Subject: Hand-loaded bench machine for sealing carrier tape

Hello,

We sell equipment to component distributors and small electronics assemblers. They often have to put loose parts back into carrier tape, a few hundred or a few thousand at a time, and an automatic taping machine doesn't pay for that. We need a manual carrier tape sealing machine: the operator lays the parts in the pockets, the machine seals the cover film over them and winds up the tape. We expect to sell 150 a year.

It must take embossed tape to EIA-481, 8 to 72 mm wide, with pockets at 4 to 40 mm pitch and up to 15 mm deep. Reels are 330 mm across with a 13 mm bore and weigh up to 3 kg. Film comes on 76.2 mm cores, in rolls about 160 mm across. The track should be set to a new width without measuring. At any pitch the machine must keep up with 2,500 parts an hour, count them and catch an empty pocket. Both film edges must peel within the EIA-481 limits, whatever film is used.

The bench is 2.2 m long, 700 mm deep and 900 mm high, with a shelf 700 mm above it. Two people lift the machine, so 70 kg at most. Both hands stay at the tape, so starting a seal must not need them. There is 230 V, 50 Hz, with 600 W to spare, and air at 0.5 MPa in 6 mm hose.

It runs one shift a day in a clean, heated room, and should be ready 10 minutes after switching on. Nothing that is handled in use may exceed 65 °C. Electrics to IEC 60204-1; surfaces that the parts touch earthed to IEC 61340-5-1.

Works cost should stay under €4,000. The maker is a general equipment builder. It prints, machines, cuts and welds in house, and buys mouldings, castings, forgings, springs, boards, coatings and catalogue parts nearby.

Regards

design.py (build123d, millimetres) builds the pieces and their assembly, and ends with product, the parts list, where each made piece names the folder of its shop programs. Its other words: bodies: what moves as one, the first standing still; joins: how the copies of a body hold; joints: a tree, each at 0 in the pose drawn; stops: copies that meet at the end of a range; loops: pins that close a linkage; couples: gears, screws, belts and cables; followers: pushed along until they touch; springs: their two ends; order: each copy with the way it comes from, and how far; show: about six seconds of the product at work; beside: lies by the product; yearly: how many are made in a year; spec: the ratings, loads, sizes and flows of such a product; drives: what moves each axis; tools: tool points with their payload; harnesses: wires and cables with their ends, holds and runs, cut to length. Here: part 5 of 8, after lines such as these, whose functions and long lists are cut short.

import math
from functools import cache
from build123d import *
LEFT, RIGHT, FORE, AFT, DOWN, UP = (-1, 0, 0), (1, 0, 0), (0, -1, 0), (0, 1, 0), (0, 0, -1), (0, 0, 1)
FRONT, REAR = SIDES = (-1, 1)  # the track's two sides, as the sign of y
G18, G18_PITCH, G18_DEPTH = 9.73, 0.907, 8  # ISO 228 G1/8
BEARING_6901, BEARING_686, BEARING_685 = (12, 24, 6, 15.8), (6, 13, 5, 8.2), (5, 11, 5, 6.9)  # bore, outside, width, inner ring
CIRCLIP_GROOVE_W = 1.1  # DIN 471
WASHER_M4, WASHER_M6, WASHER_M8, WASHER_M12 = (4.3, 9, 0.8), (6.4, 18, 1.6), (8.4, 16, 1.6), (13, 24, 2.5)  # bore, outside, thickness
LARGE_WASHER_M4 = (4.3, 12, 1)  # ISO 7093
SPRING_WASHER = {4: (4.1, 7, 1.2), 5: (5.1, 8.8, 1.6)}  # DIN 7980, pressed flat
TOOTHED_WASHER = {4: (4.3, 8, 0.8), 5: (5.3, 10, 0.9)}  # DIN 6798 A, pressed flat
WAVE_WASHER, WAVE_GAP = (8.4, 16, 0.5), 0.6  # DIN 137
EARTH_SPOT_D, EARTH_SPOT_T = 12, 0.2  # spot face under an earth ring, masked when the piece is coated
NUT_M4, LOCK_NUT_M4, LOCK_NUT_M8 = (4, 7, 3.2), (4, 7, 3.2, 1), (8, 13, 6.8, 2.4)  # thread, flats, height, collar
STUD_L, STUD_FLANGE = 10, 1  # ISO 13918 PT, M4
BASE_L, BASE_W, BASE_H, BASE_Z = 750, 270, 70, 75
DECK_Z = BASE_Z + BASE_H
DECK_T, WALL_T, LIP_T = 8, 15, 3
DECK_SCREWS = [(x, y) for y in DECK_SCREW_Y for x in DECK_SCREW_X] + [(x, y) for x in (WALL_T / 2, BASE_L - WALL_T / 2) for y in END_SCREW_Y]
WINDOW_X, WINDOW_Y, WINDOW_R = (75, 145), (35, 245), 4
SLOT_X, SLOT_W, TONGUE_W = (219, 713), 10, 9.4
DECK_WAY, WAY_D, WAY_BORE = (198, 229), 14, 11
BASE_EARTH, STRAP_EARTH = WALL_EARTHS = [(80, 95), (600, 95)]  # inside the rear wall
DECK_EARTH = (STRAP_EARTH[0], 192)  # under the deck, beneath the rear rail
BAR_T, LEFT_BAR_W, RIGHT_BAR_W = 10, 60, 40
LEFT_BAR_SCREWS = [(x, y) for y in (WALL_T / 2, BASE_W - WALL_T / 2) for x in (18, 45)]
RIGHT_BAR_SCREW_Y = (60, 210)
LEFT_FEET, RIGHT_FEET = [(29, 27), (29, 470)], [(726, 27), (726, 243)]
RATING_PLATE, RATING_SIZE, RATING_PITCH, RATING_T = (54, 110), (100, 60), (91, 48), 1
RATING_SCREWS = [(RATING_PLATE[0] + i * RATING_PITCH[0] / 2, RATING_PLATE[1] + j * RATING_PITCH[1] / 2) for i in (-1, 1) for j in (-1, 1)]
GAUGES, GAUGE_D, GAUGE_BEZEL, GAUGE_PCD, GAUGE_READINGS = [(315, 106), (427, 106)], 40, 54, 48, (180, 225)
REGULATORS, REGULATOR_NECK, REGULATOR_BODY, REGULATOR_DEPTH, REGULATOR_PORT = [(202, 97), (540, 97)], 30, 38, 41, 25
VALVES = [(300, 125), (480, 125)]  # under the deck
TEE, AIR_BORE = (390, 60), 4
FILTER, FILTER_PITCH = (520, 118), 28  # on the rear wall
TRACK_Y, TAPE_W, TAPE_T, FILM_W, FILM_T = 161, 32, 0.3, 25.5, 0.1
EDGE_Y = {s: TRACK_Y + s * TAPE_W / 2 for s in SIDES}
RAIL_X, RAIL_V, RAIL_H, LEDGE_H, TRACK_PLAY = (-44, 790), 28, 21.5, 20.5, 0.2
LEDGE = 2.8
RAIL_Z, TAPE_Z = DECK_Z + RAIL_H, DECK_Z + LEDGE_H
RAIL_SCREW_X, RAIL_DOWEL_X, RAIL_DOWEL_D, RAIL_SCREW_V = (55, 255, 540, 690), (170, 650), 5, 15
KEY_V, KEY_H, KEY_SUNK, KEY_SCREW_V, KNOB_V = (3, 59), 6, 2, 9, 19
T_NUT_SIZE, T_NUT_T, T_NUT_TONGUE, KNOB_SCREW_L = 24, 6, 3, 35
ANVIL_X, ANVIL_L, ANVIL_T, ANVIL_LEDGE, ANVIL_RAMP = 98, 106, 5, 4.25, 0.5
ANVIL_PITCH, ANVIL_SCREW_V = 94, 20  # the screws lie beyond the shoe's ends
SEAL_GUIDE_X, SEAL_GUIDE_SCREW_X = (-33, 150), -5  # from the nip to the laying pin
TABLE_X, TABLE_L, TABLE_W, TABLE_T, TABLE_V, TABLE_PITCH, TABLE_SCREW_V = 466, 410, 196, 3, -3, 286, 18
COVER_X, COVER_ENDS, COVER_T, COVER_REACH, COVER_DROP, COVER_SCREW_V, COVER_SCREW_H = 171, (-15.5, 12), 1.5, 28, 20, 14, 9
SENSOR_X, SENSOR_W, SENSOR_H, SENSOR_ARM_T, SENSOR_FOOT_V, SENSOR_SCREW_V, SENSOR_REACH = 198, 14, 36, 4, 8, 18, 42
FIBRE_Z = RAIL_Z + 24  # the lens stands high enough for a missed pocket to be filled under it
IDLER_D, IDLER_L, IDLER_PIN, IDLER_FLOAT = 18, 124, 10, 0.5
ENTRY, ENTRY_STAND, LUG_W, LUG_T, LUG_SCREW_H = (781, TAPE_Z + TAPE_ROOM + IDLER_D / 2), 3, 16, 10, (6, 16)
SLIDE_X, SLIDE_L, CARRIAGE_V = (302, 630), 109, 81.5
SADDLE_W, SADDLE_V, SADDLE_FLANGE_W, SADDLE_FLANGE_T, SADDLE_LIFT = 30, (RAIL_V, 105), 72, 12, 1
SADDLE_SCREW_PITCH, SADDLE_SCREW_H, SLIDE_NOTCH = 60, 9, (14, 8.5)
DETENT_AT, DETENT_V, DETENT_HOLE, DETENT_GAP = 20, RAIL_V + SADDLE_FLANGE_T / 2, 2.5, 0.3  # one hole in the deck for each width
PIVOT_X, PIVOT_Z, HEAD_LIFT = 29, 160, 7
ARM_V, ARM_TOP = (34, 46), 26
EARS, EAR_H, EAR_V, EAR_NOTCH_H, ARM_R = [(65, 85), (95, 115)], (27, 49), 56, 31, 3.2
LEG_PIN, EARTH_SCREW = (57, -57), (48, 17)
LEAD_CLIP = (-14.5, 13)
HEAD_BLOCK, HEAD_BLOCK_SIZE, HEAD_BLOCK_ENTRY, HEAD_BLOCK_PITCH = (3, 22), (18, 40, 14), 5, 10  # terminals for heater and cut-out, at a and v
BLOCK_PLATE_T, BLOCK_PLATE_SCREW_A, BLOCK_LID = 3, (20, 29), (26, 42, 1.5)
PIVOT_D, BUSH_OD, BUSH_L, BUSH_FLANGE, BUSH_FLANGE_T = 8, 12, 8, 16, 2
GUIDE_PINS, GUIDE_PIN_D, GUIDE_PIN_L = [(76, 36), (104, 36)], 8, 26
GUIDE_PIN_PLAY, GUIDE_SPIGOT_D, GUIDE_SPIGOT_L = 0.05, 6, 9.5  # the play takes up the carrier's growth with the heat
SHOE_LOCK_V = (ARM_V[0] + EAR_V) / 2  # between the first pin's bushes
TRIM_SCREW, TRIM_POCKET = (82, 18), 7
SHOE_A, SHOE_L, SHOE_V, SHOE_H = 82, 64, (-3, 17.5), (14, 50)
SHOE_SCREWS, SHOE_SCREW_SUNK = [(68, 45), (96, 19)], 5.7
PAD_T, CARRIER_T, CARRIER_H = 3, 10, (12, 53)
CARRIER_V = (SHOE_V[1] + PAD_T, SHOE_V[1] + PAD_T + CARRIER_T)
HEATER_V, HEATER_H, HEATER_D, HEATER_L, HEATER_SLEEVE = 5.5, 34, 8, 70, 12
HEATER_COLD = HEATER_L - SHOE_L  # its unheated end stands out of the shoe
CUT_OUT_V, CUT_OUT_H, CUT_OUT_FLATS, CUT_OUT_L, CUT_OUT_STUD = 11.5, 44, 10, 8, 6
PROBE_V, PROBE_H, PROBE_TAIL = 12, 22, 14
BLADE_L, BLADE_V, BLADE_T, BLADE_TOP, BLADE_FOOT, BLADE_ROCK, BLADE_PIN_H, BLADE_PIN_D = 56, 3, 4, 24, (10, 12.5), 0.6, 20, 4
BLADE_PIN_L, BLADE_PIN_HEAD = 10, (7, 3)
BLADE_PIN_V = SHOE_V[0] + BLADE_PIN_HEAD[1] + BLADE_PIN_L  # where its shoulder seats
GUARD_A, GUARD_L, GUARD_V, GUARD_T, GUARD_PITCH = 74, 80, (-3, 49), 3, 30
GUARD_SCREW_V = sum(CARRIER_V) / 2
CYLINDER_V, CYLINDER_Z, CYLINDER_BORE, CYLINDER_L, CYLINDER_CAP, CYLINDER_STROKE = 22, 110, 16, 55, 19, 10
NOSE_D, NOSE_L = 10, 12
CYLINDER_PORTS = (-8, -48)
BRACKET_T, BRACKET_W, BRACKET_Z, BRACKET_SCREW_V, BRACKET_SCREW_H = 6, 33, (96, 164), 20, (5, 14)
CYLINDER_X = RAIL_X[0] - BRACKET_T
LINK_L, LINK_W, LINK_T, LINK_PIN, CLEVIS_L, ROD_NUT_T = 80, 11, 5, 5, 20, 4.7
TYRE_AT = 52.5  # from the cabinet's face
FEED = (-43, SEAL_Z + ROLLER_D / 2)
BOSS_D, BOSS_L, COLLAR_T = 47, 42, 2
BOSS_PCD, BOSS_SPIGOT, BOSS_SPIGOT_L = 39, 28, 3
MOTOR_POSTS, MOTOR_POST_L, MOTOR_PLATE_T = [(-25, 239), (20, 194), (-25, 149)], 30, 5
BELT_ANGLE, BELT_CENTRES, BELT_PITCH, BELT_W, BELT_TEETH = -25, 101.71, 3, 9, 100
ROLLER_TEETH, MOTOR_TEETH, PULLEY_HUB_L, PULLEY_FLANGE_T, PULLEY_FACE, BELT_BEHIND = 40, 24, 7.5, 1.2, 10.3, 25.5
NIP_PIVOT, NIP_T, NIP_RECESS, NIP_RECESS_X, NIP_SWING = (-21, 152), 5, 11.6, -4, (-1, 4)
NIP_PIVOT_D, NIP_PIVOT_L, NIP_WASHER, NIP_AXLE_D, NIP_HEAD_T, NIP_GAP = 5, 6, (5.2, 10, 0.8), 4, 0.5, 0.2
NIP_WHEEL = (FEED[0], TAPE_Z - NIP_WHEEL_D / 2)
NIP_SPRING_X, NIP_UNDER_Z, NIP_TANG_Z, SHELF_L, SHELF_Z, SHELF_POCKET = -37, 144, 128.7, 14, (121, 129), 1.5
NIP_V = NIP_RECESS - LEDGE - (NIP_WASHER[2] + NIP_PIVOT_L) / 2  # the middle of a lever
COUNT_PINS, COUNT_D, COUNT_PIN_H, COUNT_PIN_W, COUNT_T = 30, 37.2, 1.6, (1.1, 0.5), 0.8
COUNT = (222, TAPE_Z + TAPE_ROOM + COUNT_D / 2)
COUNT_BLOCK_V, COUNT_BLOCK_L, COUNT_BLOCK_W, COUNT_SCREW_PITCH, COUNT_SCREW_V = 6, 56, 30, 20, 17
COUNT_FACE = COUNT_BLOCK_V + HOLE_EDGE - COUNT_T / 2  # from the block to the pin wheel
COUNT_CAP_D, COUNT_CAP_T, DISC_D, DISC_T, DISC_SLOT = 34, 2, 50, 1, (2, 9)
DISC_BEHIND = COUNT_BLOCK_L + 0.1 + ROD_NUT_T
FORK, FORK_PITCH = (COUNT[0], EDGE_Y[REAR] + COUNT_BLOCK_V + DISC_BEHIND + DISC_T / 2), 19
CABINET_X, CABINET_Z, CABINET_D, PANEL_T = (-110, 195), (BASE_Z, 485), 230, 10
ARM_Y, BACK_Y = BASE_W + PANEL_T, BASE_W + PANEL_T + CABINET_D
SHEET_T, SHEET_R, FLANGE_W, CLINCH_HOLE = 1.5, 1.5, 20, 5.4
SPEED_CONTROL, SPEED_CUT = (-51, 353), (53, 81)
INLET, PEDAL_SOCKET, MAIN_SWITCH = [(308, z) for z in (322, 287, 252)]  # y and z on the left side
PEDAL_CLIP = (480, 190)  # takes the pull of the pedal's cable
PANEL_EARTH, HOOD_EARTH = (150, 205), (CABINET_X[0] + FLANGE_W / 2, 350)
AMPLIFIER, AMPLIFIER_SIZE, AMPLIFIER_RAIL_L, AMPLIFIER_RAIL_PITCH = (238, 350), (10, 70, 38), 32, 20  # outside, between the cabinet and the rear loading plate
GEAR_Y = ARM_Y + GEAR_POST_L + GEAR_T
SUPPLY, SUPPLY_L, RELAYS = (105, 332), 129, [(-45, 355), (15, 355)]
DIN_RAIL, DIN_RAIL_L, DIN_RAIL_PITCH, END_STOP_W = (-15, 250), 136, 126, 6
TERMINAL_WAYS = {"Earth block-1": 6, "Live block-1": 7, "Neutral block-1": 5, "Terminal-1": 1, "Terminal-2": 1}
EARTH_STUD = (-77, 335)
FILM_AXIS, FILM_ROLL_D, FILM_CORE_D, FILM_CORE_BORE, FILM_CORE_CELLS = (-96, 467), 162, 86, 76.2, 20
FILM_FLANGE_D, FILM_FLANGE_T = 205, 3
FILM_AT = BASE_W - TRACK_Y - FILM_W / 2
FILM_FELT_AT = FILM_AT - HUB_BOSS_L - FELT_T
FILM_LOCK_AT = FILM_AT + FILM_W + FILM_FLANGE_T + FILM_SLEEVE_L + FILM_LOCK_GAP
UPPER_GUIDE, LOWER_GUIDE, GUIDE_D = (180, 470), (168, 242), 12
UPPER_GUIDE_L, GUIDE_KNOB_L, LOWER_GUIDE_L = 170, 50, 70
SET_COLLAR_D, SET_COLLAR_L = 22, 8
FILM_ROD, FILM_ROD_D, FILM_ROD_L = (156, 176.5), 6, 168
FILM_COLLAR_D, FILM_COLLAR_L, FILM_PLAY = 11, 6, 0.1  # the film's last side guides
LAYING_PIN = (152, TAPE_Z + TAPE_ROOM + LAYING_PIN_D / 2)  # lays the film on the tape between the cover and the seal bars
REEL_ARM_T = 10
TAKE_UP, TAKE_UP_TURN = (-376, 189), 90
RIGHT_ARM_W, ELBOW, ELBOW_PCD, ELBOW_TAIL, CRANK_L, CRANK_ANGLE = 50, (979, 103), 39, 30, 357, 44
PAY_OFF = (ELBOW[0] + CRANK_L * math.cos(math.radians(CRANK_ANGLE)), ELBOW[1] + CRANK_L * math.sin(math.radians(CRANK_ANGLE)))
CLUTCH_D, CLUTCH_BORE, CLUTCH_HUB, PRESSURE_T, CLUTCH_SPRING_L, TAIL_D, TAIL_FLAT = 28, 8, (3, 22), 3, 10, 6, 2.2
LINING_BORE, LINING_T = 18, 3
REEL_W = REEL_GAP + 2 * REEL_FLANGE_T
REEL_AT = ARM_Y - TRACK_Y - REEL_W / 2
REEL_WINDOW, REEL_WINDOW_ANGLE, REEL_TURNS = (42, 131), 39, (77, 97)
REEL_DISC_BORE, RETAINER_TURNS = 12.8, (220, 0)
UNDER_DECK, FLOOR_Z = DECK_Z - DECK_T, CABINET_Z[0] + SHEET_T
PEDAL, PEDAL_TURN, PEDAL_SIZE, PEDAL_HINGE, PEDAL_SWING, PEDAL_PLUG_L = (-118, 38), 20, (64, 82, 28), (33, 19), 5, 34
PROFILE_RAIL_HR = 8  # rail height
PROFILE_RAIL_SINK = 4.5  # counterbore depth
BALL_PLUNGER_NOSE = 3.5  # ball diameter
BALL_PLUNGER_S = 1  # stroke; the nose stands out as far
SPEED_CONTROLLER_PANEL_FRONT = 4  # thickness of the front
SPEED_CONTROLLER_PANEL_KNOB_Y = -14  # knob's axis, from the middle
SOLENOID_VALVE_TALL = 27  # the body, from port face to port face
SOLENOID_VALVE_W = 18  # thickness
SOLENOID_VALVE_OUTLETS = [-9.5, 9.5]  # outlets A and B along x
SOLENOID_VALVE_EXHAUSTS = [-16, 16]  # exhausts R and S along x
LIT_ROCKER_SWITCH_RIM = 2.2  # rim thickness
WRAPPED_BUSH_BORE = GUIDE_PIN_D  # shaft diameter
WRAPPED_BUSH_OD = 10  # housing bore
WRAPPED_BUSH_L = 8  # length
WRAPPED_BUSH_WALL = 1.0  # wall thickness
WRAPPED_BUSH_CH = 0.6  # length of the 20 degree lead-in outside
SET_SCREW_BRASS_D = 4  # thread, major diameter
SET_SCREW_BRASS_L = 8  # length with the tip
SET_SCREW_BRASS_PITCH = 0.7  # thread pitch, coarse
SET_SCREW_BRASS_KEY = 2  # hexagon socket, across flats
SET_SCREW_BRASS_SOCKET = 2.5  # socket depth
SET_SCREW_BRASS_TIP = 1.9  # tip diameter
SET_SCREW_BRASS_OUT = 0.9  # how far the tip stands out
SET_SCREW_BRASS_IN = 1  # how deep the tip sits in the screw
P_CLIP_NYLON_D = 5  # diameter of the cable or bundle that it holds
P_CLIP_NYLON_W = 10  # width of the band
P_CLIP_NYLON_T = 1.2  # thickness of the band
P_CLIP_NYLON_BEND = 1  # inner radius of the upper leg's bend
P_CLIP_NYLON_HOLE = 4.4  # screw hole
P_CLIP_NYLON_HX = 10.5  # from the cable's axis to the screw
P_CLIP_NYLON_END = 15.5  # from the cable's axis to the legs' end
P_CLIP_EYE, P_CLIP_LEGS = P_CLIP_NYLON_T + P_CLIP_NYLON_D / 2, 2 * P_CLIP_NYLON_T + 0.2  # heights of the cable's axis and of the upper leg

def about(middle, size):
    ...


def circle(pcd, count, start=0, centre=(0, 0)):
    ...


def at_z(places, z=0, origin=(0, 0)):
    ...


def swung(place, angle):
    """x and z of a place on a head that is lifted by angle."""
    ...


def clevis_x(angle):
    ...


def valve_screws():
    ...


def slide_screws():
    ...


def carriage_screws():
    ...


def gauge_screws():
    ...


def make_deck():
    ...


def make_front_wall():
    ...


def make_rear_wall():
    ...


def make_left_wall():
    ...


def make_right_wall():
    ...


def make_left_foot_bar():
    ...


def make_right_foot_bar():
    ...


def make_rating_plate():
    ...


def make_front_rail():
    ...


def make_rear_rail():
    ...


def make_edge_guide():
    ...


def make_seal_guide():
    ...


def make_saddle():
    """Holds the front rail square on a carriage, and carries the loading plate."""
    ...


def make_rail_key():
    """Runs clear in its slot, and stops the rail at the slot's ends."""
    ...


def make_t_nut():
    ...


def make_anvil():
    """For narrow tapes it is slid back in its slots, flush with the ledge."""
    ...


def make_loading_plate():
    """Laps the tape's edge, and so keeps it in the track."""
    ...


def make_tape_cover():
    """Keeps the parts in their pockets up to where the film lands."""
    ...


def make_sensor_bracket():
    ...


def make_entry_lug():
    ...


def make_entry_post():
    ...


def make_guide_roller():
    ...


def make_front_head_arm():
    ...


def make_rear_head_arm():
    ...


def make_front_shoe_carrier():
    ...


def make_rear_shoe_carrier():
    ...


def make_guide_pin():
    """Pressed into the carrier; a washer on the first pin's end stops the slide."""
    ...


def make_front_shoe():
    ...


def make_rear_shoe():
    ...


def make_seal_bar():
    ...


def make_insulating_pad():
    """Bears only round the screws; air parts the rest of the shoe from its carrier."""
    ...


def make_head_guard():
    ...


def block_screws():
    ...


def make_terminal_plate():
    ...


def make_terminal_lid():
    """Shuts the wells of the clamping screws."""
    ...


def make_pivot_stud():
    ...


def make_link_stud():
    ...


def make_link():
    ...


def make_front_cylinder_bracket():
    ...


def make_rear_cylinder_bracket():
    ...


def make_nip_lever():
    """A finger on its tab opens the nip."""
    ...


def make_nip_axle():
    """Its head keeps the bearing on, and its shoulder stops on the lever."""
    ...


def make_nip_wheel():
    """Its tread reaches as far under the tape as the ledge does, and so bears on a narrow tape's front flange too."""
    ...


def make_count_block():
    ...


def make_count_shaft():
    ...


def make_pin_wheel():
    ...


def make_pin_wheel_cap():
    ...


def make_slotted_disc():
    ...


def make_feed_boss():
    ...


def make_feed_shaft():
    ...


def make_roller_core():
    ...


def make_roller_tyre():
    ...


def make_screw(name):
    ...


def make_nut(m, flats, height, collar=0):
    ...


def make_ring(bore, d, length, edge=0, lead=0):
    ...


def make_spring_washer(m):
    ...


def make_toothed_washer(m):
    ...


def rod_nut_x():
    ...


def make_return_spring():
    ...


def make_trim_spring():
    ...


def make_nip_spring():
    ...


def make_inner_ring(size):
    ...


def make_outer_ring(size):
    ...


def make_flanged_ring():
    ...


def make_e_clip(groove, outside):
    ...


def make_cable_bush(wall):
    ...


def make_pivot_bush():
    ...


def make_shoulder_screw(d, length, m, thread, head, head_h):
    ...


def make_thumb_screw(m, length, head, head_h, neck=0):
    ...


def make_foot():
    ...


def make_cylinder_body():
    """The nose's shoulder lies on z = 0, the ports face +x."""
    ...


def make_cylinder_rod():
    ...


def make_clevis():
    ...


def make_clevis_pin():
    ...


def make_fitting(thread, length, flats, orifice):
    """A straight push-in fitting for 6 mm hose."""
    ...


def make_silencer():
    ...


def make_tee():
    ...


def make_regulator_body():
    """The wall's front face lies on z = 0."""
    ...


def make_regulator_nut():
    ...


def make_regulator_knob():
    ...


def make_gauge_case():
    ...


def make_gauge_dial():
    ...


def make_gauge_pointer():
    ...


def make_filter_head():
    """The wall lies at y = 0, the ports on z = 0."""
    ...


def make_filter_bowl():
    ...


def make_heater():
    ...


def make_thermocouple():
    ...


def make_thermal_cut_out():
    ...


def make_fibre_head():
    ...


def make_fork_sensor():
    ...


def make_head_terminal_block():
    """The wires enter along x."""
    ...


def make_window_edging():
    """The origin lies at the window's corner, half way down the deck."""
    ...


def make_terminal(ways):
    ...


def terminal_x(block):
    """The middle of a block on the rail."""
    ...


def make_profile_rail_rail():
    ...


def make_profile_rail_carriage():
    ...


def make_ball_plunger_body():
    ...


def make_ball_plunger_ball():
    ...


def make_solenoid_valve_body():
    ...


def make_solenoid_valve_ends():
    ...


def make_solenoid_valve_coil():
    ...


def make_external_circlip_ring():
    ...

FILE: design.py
@cache
def make_wrapped_bush_bush():
    lead = WRAPPED_BUSH_CH * math.tan(math.radians(20))
    with BuildPart() as bush:
        Cylinder(WRAPPED_BUSH_OD / 2, WRAPPED_BUSH_L, align=(Align.CENTER, Align.CENTER, Align.MIN))
        chamfer(bush.edges().filter_by(GeomType.CIRCLE), WRAPPED_BUSH_CH, lead, reference=bush.faces().filter_by(GeomType.CYLINDER)[0])
        Cylinder(WRAPPED_BUSH_BORE / 2, 3 * WRAPPED_BUSH_L, mode=Mode.SUBTRACT)
        chamfer(bush.edges().filter_by(GeomType.CIRCLE).filter_by(lambda e: abs(e.radius - WRAPPED_BUSH_BORE / 2) < 0.01), 0.2 * WRAPPED_BUSH_WALL)
        with Locations((0, -WRAPPED_BUSH_OD / 2, 0)):
            Box(0.1 + 0.008 * WRAPPED_BUSH_OD, WRAPPED_BUSH_OD, 3 * WRAPPED_BUSH_L, mode=Mode.SUBTRACT)  # the joint
    return bush.part


@cache
def make_set_screw_brass_screw():
    up = (Align.CENTER, Align.CENTER, Align.MIN)
    with BuildPart() as screw:
        with Locations((0, 0, SET_SCREW_BRASS_OUT)):
            Cylinder(SET_SCREW_BRASS_D / 2, SET_SCREW_BRASS_L - SET_SCREW_BRASS_OUT, align=up)
        chamfer(screw.edges().filter_by(GeomType.CIRCLE), 0.6 * SET_SCREW_BRASS_PITCH)
        with Locations((0, 0, SET_SCREW_BRASS_OUT)):
            Cylinder(SET_SCREW_BRASS_TIP / 2, SET_SCREW_BRASS_IN, align=up, mode=Mode.SUBTRACT)
        with BuildSketch(Plane.XY.offset(SET_SCREW_BRASS_L)):
            RegularPolygon(SET_SCREW_BRASS_KEY / 2, 6, major_radius=False)
        extrude(amount=-SET_SCREW_BRASS_SOCKET, mode=Mode.SUBTRACT)
    return screw.part


@cache
def make_set_screw_brass_tip():
    with BuildPart() as tip:
        Cylinder(SET_SCREW_BRASS_TIP / 2, SET_SCREW_BRASS_OUT + SET_SCREW_BRASS_IN, align=(Align.CENTER, Align.CENTER, Align.MIN))
        chamfer(tip.edges().sort_by(Axis.Z)[0], 0.08 * SET_SCREW_BRASS_TIP)
    return tip.part


@cache
def make_p_clip_nylon_band():
    r, b = P_CLIP_NYLON_D / 2 + P_CLIP_NYLON_T / 2, P_CLIP_NYLON_BEND + P_CLIP_NYLON_T / 2  # to the middle of the band: the loop, the upper leg's bend
    zl, zu = r + P_CLIP_NYLON_T / 2, 1.5 * P_CLIP_NYLON_T + 0.2
    fall = math.asin((zl - zu - b) / (r + b))
    xb = (r + b) * math.cos(fall)
    deg = math.degrees(fall)
    with BuildPart() as band:
        with BuildLine(Plane.XZ) as path:
            Line((P_CLIP_NYLON_END, P_CLIP_NYLON_T / 2), (0, P_CLIP_NYLON_T / 2))
            CenterArc((0, zl), r, -90, -270 - deg)
            CenterArc((xb, zu + b), b, 180 - deg, 90 + deg)
            Line((xb, zu), (P_CLIP_NYLON_END, zu))
        with BuildSketch(Plane(origin=(P_CLIP_NYLON_END, 0, P_CLIP_NYLON_T / 2), x_dir=(0, 1, 0), z_dir=(-1, 0, 0))):
            Rectangle(P_CLIP_NYLON_W, P_CLIP_NYLON_T)
        sweep(path=path.line)
        with Locations((P_CLIP_NYLON_HX, 0)):
            Cylinder(P_CLIP_NYLON_HOLE / 2, 10, mode=Mode.SUBTRACT)
        fillet(band.edges().filter_by(Axis.Z).group_by(Axis.X)[-1], 0.4 * P_CLIP_NYLON_W)  # the legs' rounded ends
    return band.part


# Places

FLIP = Rot(180, 0, 0)


def along(place, way, x_dir=None):
    return Plane(origin=place, x_dir=x_dir, z_dir=way).location


def on_face(place, out=0, angle=0, y=BASE_W):
    """At x and z of the face y, with z toward the operator."""
    return Location((place[0], y - out, place[1]), (90, 0, angle))


def on_back(place, y, x_dir=RIGHT):
    return along((place[0], y, place[1]), AFT, x_dir)


def radial(r, z):
    """For a screw that enters a hub along x."""
    return along((r, 0, z), RIGHT)


def handed(s):
    return Rot(0, 0, 0 if s == REAR else 180)


def track(s, x=0, v=0, z=0):
    return Pos(x, EDGE_Y[s] + s * v, z)


def head(s):
    return track(s, PIVOT_X, 0, PIVOT_Z) * Rot(0, -HEAD_LIFT, 0)


def outward(s, place, v):
    return along((place[0], s * v, place[1]), (0, s, 0), RIGHT)


def lead_clip(s):
    return head(s) * Pos(LEAD_CLIP[0], s * sum(ARM_V) / 2, LEAD_CLIP[1])


def head_block(s):
    return head(s) * Pos(HEAD_BLOCK[0], s * HEAD_BLOCK[1], ARM_TOP + BLOCK_PLATE_T)


def shoe_lock(s):
    return head(s) * along((GUIDE_PINS[0][0] - (GUIDE_PIN_D - GUIDE_PIN_PLAY) / 2, s * SHOE_LOCK_V, GUIDE_PINS[0][1]), LEFT)


def shoe_end(s, v, h, out=0):
    return head(s) * along((SHOE_A - SHOE_L / 2 - out, s * v, h), LEFT)


def cylinder(s):
    return track(s, CYLINDER_X, CYLINDER_V, CYLINDER_Z) * Rot(0, 90, 0)


def clevis(s):
    return track(s, clevis_x(HEAD_LIFT), CYLINDER_V, CYLINDER_Z) * Rot(90, 0, 0)


def nip_wheel(s):
    return track(s) * outward(s, NIP_WHEEL, NIP_V - NIP_T / 2 - NIP_GAP - BEARING_685[2])


LINK_ANGLE = math.degrees(math.asin((swung(LEG_PIN, HEAD_LIFT)[1] - CYLINDER_Z) / LINK_L))
AT_GAUGES = [on_face(p, y=0) for p in GAUGES]
AT_REGULATORS = [on_face(p, y=0) for p in REGULATORS]
AT_VALVES = [Location((*p, UNDER_DECK - SOLENOID_VALVE_W), (0, 0, 90)) for p in VALVES]
AT_FILTER = Pos(FILTER[0], BASE_W, FILTER[1])
AT_SADDLES = [track(FRONT, x, 0, DECK_Z) for x in SLIDE_X]
AT_DETENTS = [at * Pos(DETENT_AT, -DETENT_V, DETENT_GAP) * FLIP for at in AT_SADDLES]
BALL_PRESSED = math.sqrt(BALL_PLUNGER_NOSE**2 - DETENT_HOLE**2) / 2 + BALL_PLUNGER_S - BALL_PLUNGER_NOSE / 2 - DETENT_GAP  # as it lies in a hole
AT_COUNT = on_face(COUNT, y=EDGE_Y[REAR] + COUNT_BLOCK_V)
AT_ENTRY = on_face(ENTRY, y=EDGE_Y[REAR] + RAIL_V)
AT_IDLERS = [AT_ENTRY * Pos(0, 0, ENTRY_STAND), on_face(LOWER_GUIDE, LOWER_GUIDE_L)]
AT_LAYING_PIN = on_face(LAYING_PIN, y=EDGE_Y[REAR] + RAIL_V)
AT_FEED = on_face(FEED, angle=BELT_ANGLE)
AT_MOTOR_PLATE = AT_FEED * Pos(0, 0, -PANEL_T - MOTOR_POST_L - MOTOR_PLATE_T)
AT_MOTOR = AT_MOTOR_PLATE * Pos(BELT_CENTRES, 0, 0)
AT_BELT = AT_FEED * Pos(0, 0, -BELT_BEHIND)
AT_MOTOR_PULLEY = AT_BELT * Location((BELT_CENTRES, 0, 0), (0, 0, 90)) * FLIP
PULLEY_SCREW = PULLEY_FACE / 2 + PULLEY_FLANGE_T + PULLEY_HUB_L / 2
AT_FLANGES = [on_face(FILM_AXIS, out) * FLIP for out in (FILM_AT, FILM_AT + FILM_W + FILM_FLANGE_T)]
AT_FILM_LOCK = on_face(FILM_AXIS, FILM_LOCK_AT)
AT_COLLARS = [on_face(FILM_AXIS, FILM_FELT_AT - SET_COLLAR_L, 90), *[on_face(UPPER_GUIDE, out, 90) for out in (FILM_AT - 0.5 - SET_COLLAR_L, FILM_AT + FILM_W + 0.5)]]
AT_FILM_COLLARS = [on_face(FILM_ROD, out, 90) for out in (FILM_AT - FILM_PLAY - FILM_COLLAR_L, FILM_AT + FILM_W + FILM_PLAY)]
AT_HOUSINGS = [on_face(TAKE_UP, 0, TAKE_UP_TURN, ARM_Y), on_face(PAY_OFF, 0, CRANK_ANGLE, ARM_Y)]
AT_SPINDLES = [on_face(p, 0, angle, ARM_Y) for p, angle in zip((TAKE_UP, PAY_OFF), REEL_TURNS)]
AT_LININGS = [at * Pos(0, 0, face) for at, face in zip(AT_SPINDLES, (CLUTCH_HUB[1], 0))]
AT_CLUTCH_SPRINGS = [at * Pos(0, 0, LINING_T + PRESSURE_T) for at in AT_LININGS]
AT_RETAINERS = [on_face(p, REEL_AT + REEL_W, angle, ARM_Y) for p, angle in zip((TAKE_UP, PAY_OFF), RETAINER_TURNS)]
AT_GEAR_MOTOR = on_face(TAKE_UP, -REEL_ARM_T, 0, ARM_Y)
AT_SPEED_KNOB = on_face(SPEED_CONTROL, SPEED_CONTROLLER_PANEL_FRONT) * Pos(0, SPEED_CONTROLLER_PANEL_KNOB_Y)
AT_SOCKET = along((CABINET_X[0] + SHEET_T, *PEDAL_SOCKET), LEFT, UP)
AT_SWITCH = along((CABINET_X[0], *MAIN_SWITCH), LEFT, UP)
AT_ROCKER = AT_SWITCH * Pos(0, 0, LIT_ROCKER_SWITCH_RIM / 2)
AT_PEDAL = Location((*PEDAL, 0), (0, 0, PEDAL_TURN))
AT_PEDAL_CLIP = along((CABINET_X[0], *PEDAL_CLIP), LEFT, FORE)
AT_INLET = along((CABINET_X[0], *INLET), LEFT, UP)
AT_SUPPLY = on_back(SUPPLY, GEAR_Y, DOWN)
AT_RELAYS = [on_back(p, GEAR_Y, UP) for p in RELAYS]
AT_AMPLIFIER = Pos(*AMPLIFIER, BASE_Z + SHEET_T)
# An earth joint is a toothed washer on bare metal, the ring, a plain washer and a spring washer. The incoming earth has a nut of its own.
EARTH_STACK = TOOTHED_WASHER[4][2] + WASHER_M4[2] + SPRING_WASHER[4][2]
AT_BONDS = [on_face(BASE_EARTH, WALL_T - EARTH_SPOT_T), on_back(PANEL_EARTH, ARM_Y - EARTH_SPOT_T),
            on_face(STRAP_EARTH, WALL_T - EARTH_SPOT_T), along((*DECK_EARTH, UNDER_DECK + EARTH_SPOT_T), DOWN)]
AT_STUDS = [*[on_back(EARTH_STUD, GEAR_Y + k * (EARTH_STACK + NUT_M4[2])) for k in range(2)], on_face(HOOD_EARTH, SHEET_T + STUD_FLANGE, y=BACK_Y)]
AT_HEAD_BONDS = [head(s) * outward(s, EARTH_SCREW, ARM_V[1] - EARTH_SPOT_T) for s in SIDES]

# Studs, plungers, and the screws in metal that turns or swings, are fitted with thread lock; those that carry the hot shoes have spring washers.
SCREWS = {
    "ISO4762 M2.5x6": ["Gauge screw"],
    "ISO4762 M3x5": ["Supply screw"],
    "ISO4762 M3x8": ["Fork screw", "Carriage screw"],
    "ISO4762 M3x10": ["Slide screw"],
    "ISO4762 M3x12": ["Tee screw"],
    "ISO4762 M3x25": ["Valve screw"],
    "ISO4762 M4x6": ["Amplifier rail screw"],
    "ISO4762 M4x8": ["Gear plate screw", "Gear screw", "Earth screw", "Shelf screw"],
    "ISO4762 M4x10": ["Feed motor screw"],
    "ISO4762 M4x12": ["Deck screw", "Elbow screw"],
    "ISO4762 M4x16": ["Shoe screw", "Bracket screw", "Pin lug screw"],
    "ISO4762 M4x20": ["Lug screw", "Saddle screw", "Earth stud"],
    "ISO4762 M4x25": ["Count block screw"],
    "ISO4762 M4x40": ["Sensor bracket screw"],
    "ISO4762 M4x50": ["Filter screw", "Gear motor screw"],
    "ISO4762 M5x10": ["Head earth screw"],
    "ISO4762 M5x12": ["Post screw", "Motor plate screw", "Take-up arm screw"],
    "ISO4762 M5x16": ["Rail screw"],
    "ISO4762 M6x20": ["Front plate bolt", "Level arm bolt"],
    "ISO7380 M3x6": ["Rating plate screw", "Pin wheel screw", "Board screw"],
    "ISO7380 M3x8": ["Guard screw", "Terminal plate screw"],
    "ISO7380 M3x10": ["Flange screw"],
    "ISO7380 M3x20": ["Terminal lid screw"],
    "ISO7380 M4x8": ["Floor screw", "Floor bar screw", "Back screw", "Guide screw", "Seal guide screw", "Pedal clip screw"],
    "ISO7380 M4x10": ["Speed controller screw", "Lead clip screw"],
    "ISO7380 M4x12": ["Loading plate screw", "Anvil screw"],
    "ISO7380 M6x12": ["Roller end screw"],
    "ISO10642 M3x12": ["Key screw"],
    "ISO10642 M4x16": ["Hood screw"],
    "ISO10642 M4x20": ["Boss screw", "Housing screw"],
    "ISO10642 M5x20": ["Left bar screw", "Right bar screw"],
    "ISO4026 M3x3": ["Film collar set screw"],
    "ISO4026 M4x4": ["Motor pulley set screw"],
    "ISO4026 M4x5": ["Collar set screw"],
    "ISO4026 M4x6": ["Clutch set screw"],
    "ISO4026 M4x10": ["Heater set screw"],
    "ISO4026 M4x12": ["Roller set screw"],
    "ISO4026 M4x16": ["Gear post stud"],
    "ISO4026 M5x8": ["Roller pulley set screw"],
    "ISO4026 M5x10": ["Back disc set screw"],
}
SCREW_SIZE = {name: size for size, names in SCREWS.items() for name in names}


def screw(name):
    return make_screw(SCREW_SIZE[name])


def terminal(block):
    return on_back((terminal_x(block), DIN_RAIL[1]), GEAR_Y) * make_terminal(TERMINAL_WAYS[block])


if __name__ == "__main__":
    g18_fitting, m5_fitting = make_fitting(G18, 6, 13, 5), make_fitting(5, 4, 12, 2.5)
    m5_nut = make_nut(5, 8, ROD_NUT_T)
    clip_4, clip_6 = make_e_clip(4, 9), make_e_clip(6, 12)
    valve_port = SOLENOID_VALVE_TALL / 2, SOLENOID_VALVE_W / 2
    assembly = Compound(children=[
        Pos(0, 0, DECK_Z) * make_deck(),  # Deck-1
        Pos(0, 0, BASE_Z) * make_front_wall(),  # Front wall-1
        Pos(0, BASE_W - WALL_T, BASE_Z) * make_rear_wall(),  # Rear wall-1
        Pos(0, 0, BASE_Z) * make_left_wall(),  # Left wall-1
        Pos(BASE_L - WALL_T, 0, BASE_Z + BAR_T) * make_right_wall(),  # Right wall-1
        *[Pos(*p, DECK_Z - 4.5) * screw("Deck screw") for p in DECK_SCREWS],  # Deck screw
        Pos(0, 0, BASE_Z - BAR_T) * make_left_foot_bar(),  # Left foot bar-1
        Pos(BASE_L, 0, BASE_Z) * make_right_foot_bar(),  # Right foot bar-1
        *[Pos(*p, BASE_Z - BAR_T) * FLIP * screw("Left bar screw") for p in LEFT_BAR_SCREWS],  # Left bar screw
        *[Pos(BASE_L - WALL_T / 2, y, BASE_Z) * FLIP * screw("Right bar screw") for y in RIGHT_BAR_SCREW_Y],  # Right bar screw
        *[Pos(*p, 0) * make_foot() for p in LEFT_FEET + RIGHT_FEET],  # Levelling foot
        *[Pos(*p) * FLIP * make_nut(10, 16, 8.4) for p in at_z(LEFT_FEET, BASE_Z - BAR_T) + at_z(RIGHT_FEET, BASE_Z)],  # Foot nut
        on_face(RATING_PLATE, y=0) * make_rating_plate(),  # Rating plate-1
        *[on_face(p, RATING_T, y=0) * screw("Rating plate screw") for p in RATING_SCREWS],  # Rating plate screw

        *[at * make_gauge_case() for at in AT_GAUGES],  # Gauge case
        *[at * make_gauge_dial() for at in AT_GAUGES],  # Gauge dial
        *[at * Rot(0, 0, angle) * make_gauge_pointer() for at, angle in zip(AT_GAUGES, GAUGE_READINGS)],  # Gauge pointer
        *[at * Pos(0, 0, 3.8) * make_ring(0, 37, 1) for at in AT_GAUGES],  # Gauge glass
        *[on_face(p, 2, y=0) * screw("Gauge screw") for p in gauge_screws()],  # Gauge screw
        *[at * Pos(0, 0, -32) * FLIP * m5_fitting for at in AT_GAUGES],  # Gauge fitting
        *[at * make_regulator_body() for at in AT_REGULATORS],  # Regulator body
        *[at * make_regulator_nut() for at in AT_REGULATORS],  # Regulator nut
        *[at * make_regulator_knob() for at in AT_REGULATORS],  # Regulator knob
        *[at * along((s * REGULATOR_BODY / 2, 0, -REGULATOR_PORT), (s, 0, 0)) * g18_fitting for at in AT_REGULATORS for s in (-1, 1)],  # Regulator fitting
        *[at * Pos(0, 0, -REGULATOR_DEPTH) * FLIP * g18_fitting for at in AT_REGULATORS],  # Gauge port fitting
        *[at * make_solenoid_valve_body() for at in AT_VALVES],  # Valve body
        *[at * make_solenoid_valve_ends() for at in AT_VALVES],  # Valve ends
        *[at * make_solenoid_valve_coil() for at in AT_VALVES],  # Valve coil
        *[Pos(*p, UNDER_DECK - SOLENOID_VALVE_W) * FLIP * screw("Valve screw") for p in valve_screws()],  # Valve screw
        *[at * along((x, *valve_port), AFT) * g18_fitting for at in AT_VALVES for x in SOLENOID_VALVE_OUTLETS],  # Valve outlet fitting
        *[at * along((0, -valve_port[0], valve_port[1]), FORE) * g18_fitting for at in AT_VALVES],  # Valve inlet fitting
        *[at * along((x, -valve_port[0], valve_port[1]), FORE) * make_silencer() for at in AT_VALVES for x in SOLENOID_VALVE_EXHAUSTS],  # Silencer
        along((*TEE, UNDER_DECK), DOWN, LEFT) * make_tee(),  # Air tee-1
        Pos(*TEE, UNDER_DECK - 8) * FLIP * screw("Tee screw"),  # Tee screw-1
        AT_FILTER * make_filter_head(),  # Filter head-1
        AT_FILTER * Pos(0, 20, -14) * make_filter_bowl(),  # Filter bowl-1
        *[AT_FILTER * along((20 * s, 20, 0), (s, 0, 0)) * g18_fitting for s in (-1, 1)],  # Filter fitting
        *[AT_FILTER * along((x, 40, 10), AFT) * screw("Filter screw") for x in about(0, FILTER_PITCH)],  # Filter screw

        track(FRONT, z=DECK_Z) * make_front_rail(),  # Front rail-1
        track(REAR, z=DECK_Z) * make_rear_rail(),  # Rear rail-1
        *[track(REAR, x, RAIL_SCREW_V, UNDER_DECK) * FLIP * screw("Rail screw") for x in RAIL_SCREW_X],  # Rail screw
        *[track(REAR, x, RAIL_SCREW_V, UNDER_DECK) * make_ring(0, RAIL_DOWEL_D, 16, 0.5) for x in RAIL_DOWEL_X],  # Rail dowel
        *[track(FRONT, x, 0, DECK_Z + KEY_SUNK - KEY_H) * make_rail_key() for x in SLOT_X],  # Rail key
        *[track(FRONT, x, KEY_SCREW_V, DECK_Z + KEY_SUNK - KEY_H) * FLIP * screw("Key screw") for x in SLOT_X],  # Key screw
        *[track(FRONT, x, KNOB_V, UNDER_DECK) * make_t_nut() for x in SLOT_X],  # T-nut
        *[track(FRONT, x, KNOB_V, RAIL_Z) * make_thumb_screw(6, KNOB_SCREW_L, 18, 14) for x in SLOT_X],  # Clamp knob
        track(FRONT, z=TAPE_Z) * make_edge_guide(),  # Edge guide-1
        track(FRONT, z=TAPE_Z) * make_seal_guide(),  # Seal guide-1
        track(FRONT, SEAL_GUIDE_SCREW_X, ANVIL_SCREW_V, RAIL_Z) * screw("Seal guide screw"),  # Seal guide screw-1
        *[Location((x, SLIDE_L / 2, DECK_Z), (0, 0, 90)) * make_profile_rail_rail() for x in SLIDE_X],  # Slide rail
        *[Pos(*p, DECK_Z + PROFILE_RAIL_HR - PROFILE_RAIL_SINK) * screw("Slide screw") for p in slide_screws()],  # Slide screw
        *[at * Location((0, -CARRIAGE_V, 0), (0, 0, 90)) * make_profile_rail_carriage() for at in AT_SADDLES],  # Slide carriage
        *[at * make_saddle() for at in AT_SADDLES],  # Saddle
        *[at * Pos(*p, RAIL_H - 3.5) * screw("Carriage screw") for at in AT_SADDLES for p in carriage_screws()],  # Carriage screw
        *[at * outward(FRONT, (x, SADDLE_SCREW_H), RAIL_V + SADDLE_FLANGE_T) * screw("Saddle screw") for at in AT_SADDLES for x in about(0, SADDLE_SCREW_PITCH)],  # Saddle screw
        *[at * make_ball_plunger_body() for at in AT_DETENTS],  # Ball plunger body
        *[at * Pos(0, 0, -BALL_PRESSED) * make_ball_plunger_ball() for at in AT_DETENTS],  # Ball plunger ball
        *[track(s, ANVIL_X, 0, TAPE_Z) * handed(s) * make_anvil() for s in SIDES],  # Anvil
        *[track(s, x, ANVIL_SCREW_V, z) * screw("Anvil screw") for s, z in zip(SIDES, (RAIL_Z, TAPE_Z)) for x in about(ANVIL_X, ANVIL_PITCH)],  # Anvil screw
        *[track(s, TABLE_X, 0, RAIL_Z) * handed(s) * make_loading_plate() for s in SIDES],  # Loading plate
        *[track(s, x, TABLE_SCREW_V, RAIL_Z + TABLE_T) * screw("Loading plate screw") for s in SIDES for x in about(TABLE_X, TABLE_PITCH)],  # Loading plate screw
        track(FRONT, COVER_X, 0, RAIL_Z) * make_tape_cover(),  # Tape cover-1
        track(FRONT, COVER_X, COVER_SCREW_V, RAIL_Z + COVER_T) * make_thumb_screw(4, 8, 12, 4, 4),  # Cover top screw-1
        *[track(FRONT) * outward(FRONT, (COVER_X, DECK_Z + COVER_SCREW_H), RAIL_V + k * WASHER_M4[2]) * make_ring(*WASHER_M4) for k in range(2)],  # Cover washer
        track(FRONT) * outward(FRONT, (COVER_X, DECK_Z + COVER_SCREW_H), RAIL_V + 2 * WASHER_M4[2] + COVER_T) * make_thumb_screw(4, 10, 12, 4, 4),  # Cover front screw-1
        track(REAR, SENSOR_X, 0, RAIL_Z) * make_sensor_bracket(),  # Sensor bracket-1
        track(REAR, SENSOR_X, SENSOR_SCREW_V, RAIL_Z + SENSOR_H - 4.5) * screw("Sensor bracket screw"),  # Sensor bracket screw-1
        Pos(SENSOR_X, TRACK_Y, FIBRE_Z) * make_fibre_head(),  # Fibre head-1
        *[Pos(SENSOR_X, TRACK_Y, RAIL_Z + SENSOR_H + z) * make_nut(4, 7, 2) for z in (-SENSOR_ARM_T - 2, 0)],  # Fibre nut
        AT_ENTRY * make_entry_lug(),  # Entry lug-1
        *[on_back((ENTRY[0], DECK_Z + h), EDGE_Y[REAR] + RAIL_V + LUG_T) * screw("Lug screw") for h in LUG_SCREW_H],  # Lug screw
        AT_ENTRY * make_entry_post(),  # Entry post-1
        *[at * Pos(0, 0, IDLER_FLOAT / 2) * make_guide_roller() for at in AT_IDLERS],  # Guide roller
        *[at * Pos(0, 0, IDLER_L + IDLER_FLOAT) * clip_6 for at in AT_IDLERS],  # Roller clip

        AT_COUNT * make_count_block(),  # Count block-1
        *[track(REAR, x, COUNT_SCREW_V, DECK_Z + 4.5) * FLIP * screw("Count block screw") for x in about(COUNT[0], COUNT_SCREW_PITCH)],  # Count block screw
        *[at * make_flanged_ring() for at in (AT_COUNT, AT_COUNT * Pos(0, 0, -COUNT_BLOCK_L) * FLIP)],  # Count bearing outer
        *[AT_COUNT * Pos(0, 0, -z) * make_inner_ring(BEARING_686) for z in (BEARING_686[2], COUNT_BLOCK_L)],  # Count bearing inner
        AT_COUNT * make_count_shaft(),  # Count shaft-1
        AT_COUNT * Pos(0, 0, COUNT_FACE) * make_pin_wheel(),  # Pin wheel-1
        AT_COUNT * Pos(0, 0, COUNT_FACE + COUNT_T) * make_pin_wheel_cap(),  # Pin wheel cap-1
        AT_COUNT * Pos(0, 0, COUNT_FACE + COUNT_T + COUNT_CAP_T) * screw("Pin wheel screw"),  # Pin wheel screw-1
        AT_COUNT * Pos(0, 0, -DISC_BEHIND - DISC_T) * make_slotted_disc(),  # Slotted disc-1
        *[AT_COUNT * Pos(0, 0, -DISC_BEHIND - z) * m5_nut for z in (0, DISC_T + ROD_NUT_T)],  # Disc nut
        Pos(*FORK, DECK_Z) * make_fork_sensor(),  # Fork sensor-1
        *[Pos(x, FORK[1], DECK_Z + 3) * screw("Fork screw") for x in about(FORK[0], FORK_PITCH)],  # Fork screw
        Pos(*DECK_WAY, DECK_Z) * make_cable_bush(DECK_T),  # Deck bush-1
        Pos(WINDOW_X[0], WINDOW_Y[0], DECK_Z - DECK_T / 2) * make_window_edging(),  # Window edging-1

        *[head(s) * outward(s, (0, 0), RAIL_V) * make_pivot_stud() for s in SIDES],  # Pivot stud
        *[head(s) * outward(s, (0, 0), ARM_V[0]) * FLIP * make_pivot_bush() for s in SIDES],  # Inner pivot bush
        *[head(s) * outward(s, (0, 0), ARM_V[1]) * make_pivot_bush() for s in SIDES],  # Outer pivot bush
        *[track(s) * outward(s, (PIVOT_X, PIVOT_Z), ARM_V[1] + BUSH_FLANGE_T) * make_ring(*WAVE_WASHER) for s in SIDES],  # Pivot wave washer
        *[track(s) * outward(s, (PIVOT_X, PIVOT_Z), ARM_V[1] + BUSH_FLANGE_T + WAVE_GAP) * clip_6 for s in SIDES],  # Pivot clip
        head(FRONT) * make_front_head_arm(),  # Front head arm-1
        head(REAR) * make_rear_head_arm(),  # Rear head arm-1
        *[at * make_toothed_washer(5) for at in AT_HEAD_BONDS],  # Head toothed washer
        *[at * Pos(0, 0, TOOTHED_WASHER[5][2]) * make_spring_washer(5) for at in AT_HEAD_BONDS],  # Head spring washer
        *[at * Pos(0, 0, TOOTHED_WASHER[5][2] + SPRING_WASHER[5][2]) * screw("Head earth screw") for at in AT_HEAD_BONDS],  # Head earth screw
        *[lead_clip(s) * Pos(-P_CLIP_NYLON_HX, 0) * make_p_clip_nylon_band() for s in SIDES],  # Lead clip
        *[lead_clip(s) * Pos(0, 0, P_CLIP_LEGS) * make_ring(*WASHER_M4) for s in SIDES],  # Lead clip washer

        *[lead_clip(s) * Pos(0, 0, P_CLIP_LEGS + WASHER_M4[2]) * screw("Lead clip screw") for s in SIDES],  # Lead clip screw
        *[head(s) * along((0, 0, ARM_TOP + BLOCK_PLATE_T / 2), (0, 0, s), RIGHT) * make_terminal_plate() for s in SIDES],  # Terminal plate
        *[head(s) * Pos(a, s * sum(ARM_V) / 2, ARM_TOP + BLOCK_PLATE_T) * screw("Terminal plate screw") for s in SIDES for a in BLOCK_PLATE_SCREW_A],  # Terminal plate screw
        *[head_block(s) * make_head_terminal_block() for s in SIDES],  # Head terminal block
        *[head_block(s) * Pos(0, 0, HEAD_BLOCK_SIZE[2]) * make_terminal_lid() for s in SIDES],  # Terminal lid
        *[head_block(s) * Pos(*p) * screw("Terminal lid screw") for s in SIDES for p in at_z(block_screws(), HEAD_BLOCK_SIZE[2] + BLOCK_LID[2], HEAD_BLOCK)],  # Terminal lid screw
        head(FRONT) * make_front_shoe_carrier(),  # Front shoe carrier-1
        head(REAR) * make_rear_shoe_carrier(),  # Rear shoe carrier-1
        *[head(s) * outward(s, p, CARRIER_V[1]) * make_guide_pin() for s in SIDES for p in GUIDE_PINS],  # Guide pin
        *[head(s) * outward(s, p, ARM_V[0]) * Rot(0, 0, -90) * make_wrapped_bush_bush() for s in SIDES for p in GUIDE_PINS],  # Inner guide bush
        *[head(s) * outward(s, p, EAR_V - WRAPPED_BUSH_L) * Rot(0, 0, -90) * make_wrapped_bush_bush() for s in SIDES for p in GUIDE_PINS],  # Outer guide bush
        *[head(s) * outward(s, GUIDE_PINS[0], CARRIER_V[1] + GUIDE_PIN_L) * make_ring(*LARGE_WASHER_M4) for s in SIDES],  # Guide washer
        *[head(s) * outward(s, GUIDE_PINS[0], CARRIER_V[1] + GUIDE_PIN_L + LARGE_WASHER_M4[2]) * screw("Guide screw") for s in SIDES],  # Guide screw
        *[shoe_lock(s) * make_set_screw_brass_screw() for s in SIDES],  # Shoe lock screw
        *[shoe_lock(s) * make_set_screw_brass_tip() for s in SIDES],  # Shoe lock tip
        *[head(s) * outward(s, TRIM_SCREW, ARM_V[1]) * make_ring(*WASHER_M4) for s in SIDES],  # Trim washer
        *[head(s) * outward(s, TRIM_SCREW, ARM_V[1] + WASHER_M4[2]) * make_thumb_screw(4, 25, 14, 7, 4) for s in SIDES],  # Trim screw
        *[head(s) * outward(s, TRIM_SCREW, ARM_V[0] + TRIM_POCKET - 0.1) * FLIP * make_nut(*LOCK_NUT_M4) for s in SIDES],  # Trim nut
        *[head(s) * outward(s, TRIM_SCREW, CARRIER_V[1]) * make_trim_spring() for s in SIDES],  # Trim spring
        *[head(s) * Location((SHOE_A, max(s * SHOE_V[1], s * CARRIER_V[0]), 0), (90, 0, 0)) * make_insulating_pad() for s in SIDES],  # Insulating pad
        head(FRONT) * make_front_shoe(),  # Front shoe-1
        head(REAR) * make_rear_shoe(),  # Rear shoe-1
        *[head(s) * outward(s, p, CARRIER_V[1] - SHOE_SCREW_SUNK) * make_spring_washer(4) for s in SIDES for p in SHOE_SCREWS],  # Shoe spring washer
        *[head(s) * outward(s, p, CARRIER_V[1] - SHOE_SCREW_SUNK + SPRING_WASHER[4][2]) * screw("Shoe screw") for s in SIDES for p in SHOE_SCREWS],  # Shoe screw
        *[head(s) * Pos(SHOE_A, 0, 0) * handed(s) * make_seal_bar() for s in SIDES],  # Seal bar
        *[head(s) * outward(s, (SHOE_A, BLADE_PIN_H), BLADE_PIN_V) * FLIP * make_shoulder_screw(BLADE_PIN_D, BLADE_PIN_L, 3, 7, *BLADE_PIN_HEAD) for s in SIDES],  # Seal bar pin
        *[shoe_end(s, HEATER_V, HEATER_H, HEATER_COLD) * make_heater() for s in SIDES],  # Heater
        *[shoe_end(s, HEATER_V, HEATER_H, HEATER_COLD) * make_ring(0, HEATER_D, HEATER_SLEEVE, 1) for s in SIDES],  # Heater sleeve
        *[head(s) * Pos(SHOE_A, s * HEATER_V, HEATER_H + HEATER_D / 2 + 10) * screw("Heater set screw") for s in SIDES],  # Heater set screw
        *[shoe_end(s, PROBE_V, PROBE_H) * make_thermocouple() for s in SIDES],  # Thermocouple
        *[shoe_end(s, CUT_OUT_V, CUT_OUT_H) * make_thermal_cut_out() for s in SIDES],  # Thermal cut-out
        *[head(s) * Pos(GUARD_A, 0, CARRIER_H[1]) * handed(s) * make_head_guard() for s in SIDES],  # Head guard
        *[head(s) * Pos(a, s * GUARD_SCREW_V, CARRIER_H[1] + GUARD_T) * screw("Guard screw") for s in SIDES for a in about(GUARD_A, GUARD_PITCH)],  # Guard screw
        *[head(s) * outward(s, LEG_PIN, ARM_V[0]) * FLIP * make_link_stud() for s in SIDES],  # Link stud
        *[track(s) * outward(s, swung(LEG_PIN, HEAD_LIFT), CYLINDER_V - LINK_T / 2 - 0.1) * FLIP * clip_4 for s in SIDES],  # Link clip
        *[clevis(s) * Rot(0, 0, LINK_ANGLE) * make_link() for s in SIDES],  # Link
        *[clevis(s) * make_clevis() for s in SIDES],  # Clevis
        *[clevis(s) * make_clevis_pin() for s in SIDES],  # Clevis pin
        *[clevis(s) * Pos(0, 0, 5.1) * clip_4 for s in SIDES],  # Clevis clip
        *[cylinder(s) * Pos(0, 0, rod_nut_x() - CYLINDER_X) * m5_nut for s in SIDES],  # Rod nut
        *[cylinder(s) * Pos(0, 0, NOSE_L) * make_return_spring() for s in SIDES],  # Return spring
        *[cylinder(s) * make_cylinder_body() for s in SIDES],  # Cylinder body
        *[cylinder(s) * make_cylinder_rod() for s in SIDES],  # Cylinder rod
        *[cylinder(s) * Pos(0, 0, BRACKET_T) * make_nut(NOSE_D, 16, 5) for s in SIDES],  # Nose nut
        *[cylinder(s) * radial(CYLINDER_CAP / 2, z) * m5_fitting for s in SIDES for z in CYLINDER_PORTS],  # Cylinder fitting
        track(FRONT, RAIL_X[0], 0, DECK_Z) * make_front_cylinder_bracket(),  # Front cylinder bracket-1
        track(REAR, RAIL_X[0], 0, DECK_Z) * make_rear_cylinder_bracket(),  # Rear cylinder bracket-1
        *[track(s, CYLINDER_X, BRACKET_SCREW_V, DECK_Z + h) * Rot(0, -90, 0) * screw("Bracket screw") for s in SIDES for h in BRACKET_SCREW_H],  # Bracket screw

        *[on_face(NIP_PIVOT, y=EDGE_Y[s] + s * NIP_V) * make_nip_lever() for s in SIDES],  # Nip lever
        *[track(s) * outward(s, NIP_PIVOT, NIP_RECESS - LEDGE) * FLIP * make_shoulder_screw(NIP_PIVOT_D, NIP_PIVOT_L, 4, 8, 9, 4) for s in SIDES],  # Nip pivot
        *[track(s) * outward(s, NIP_PIVOT, NIP_RECESS - LEDGE) * FLIP * make_ring(*NIP_WASHER) for s in SIDES],  # Nip washer
        *[nip_wheel(s) * make_nip_axle() for s in SIDES],  # Nip axle
        *[nip_wheel(s) * make_inner_ring(BEARING_685) for s in SIDES],  # Nip bearing inner
        *[nip_wheel(s) * make_outer_ring(BEARING_685) for s in SIDES],  # Nip bearing outer
        *[nip_wheel(s) * make_nip_wheel() for s in SIDES],  # Nip wheel
        *[track(s, NIP_SPRING_X, NIP_V, SHELF_Z[1] - SHELF_POCKET) * make_nip_spring() for s in SIDES],  # Nip spring
        on_face(FEED) * make_feed_boss(),  # Feed boss-1
        *[on_back(p, ARM_Y) * screw("Boss screw") for p in circle(BOSS_PCD, 3, 60, FEED)],  # Boss screw
        *[on_face(FEED, z) * make_outer_ring(BEARING_6901) for z in (BOSS_L - BEARING_6901[2], -BOSS_SPIGOT_L)],  # Feed bearing outer
        *[on_face(FEED, z) * make_inner_ring(BEARING_6901) for z in (BOSS_L - BEARING_6901[2], -BOSS_SPIGOT_L)],  # Feed bearing inner
        AT_FEED * make_feed_shaft(),  # Feed shaft-1
        AT_FEED * Pos(0, 0, -BOSS_SPIGOT_L - CIRCLIP_GROOVE_W) * make_external_circlip_ring(),  # Feed circlip-1
        AT_FEED * Pos(0, 0, BOSS_L + COLLAR_T) * make_roller_core(),  # Roller core-1
        on_face(FEED, TYRE_AT) * make_roller_tyre(),  # Roller tyre-1
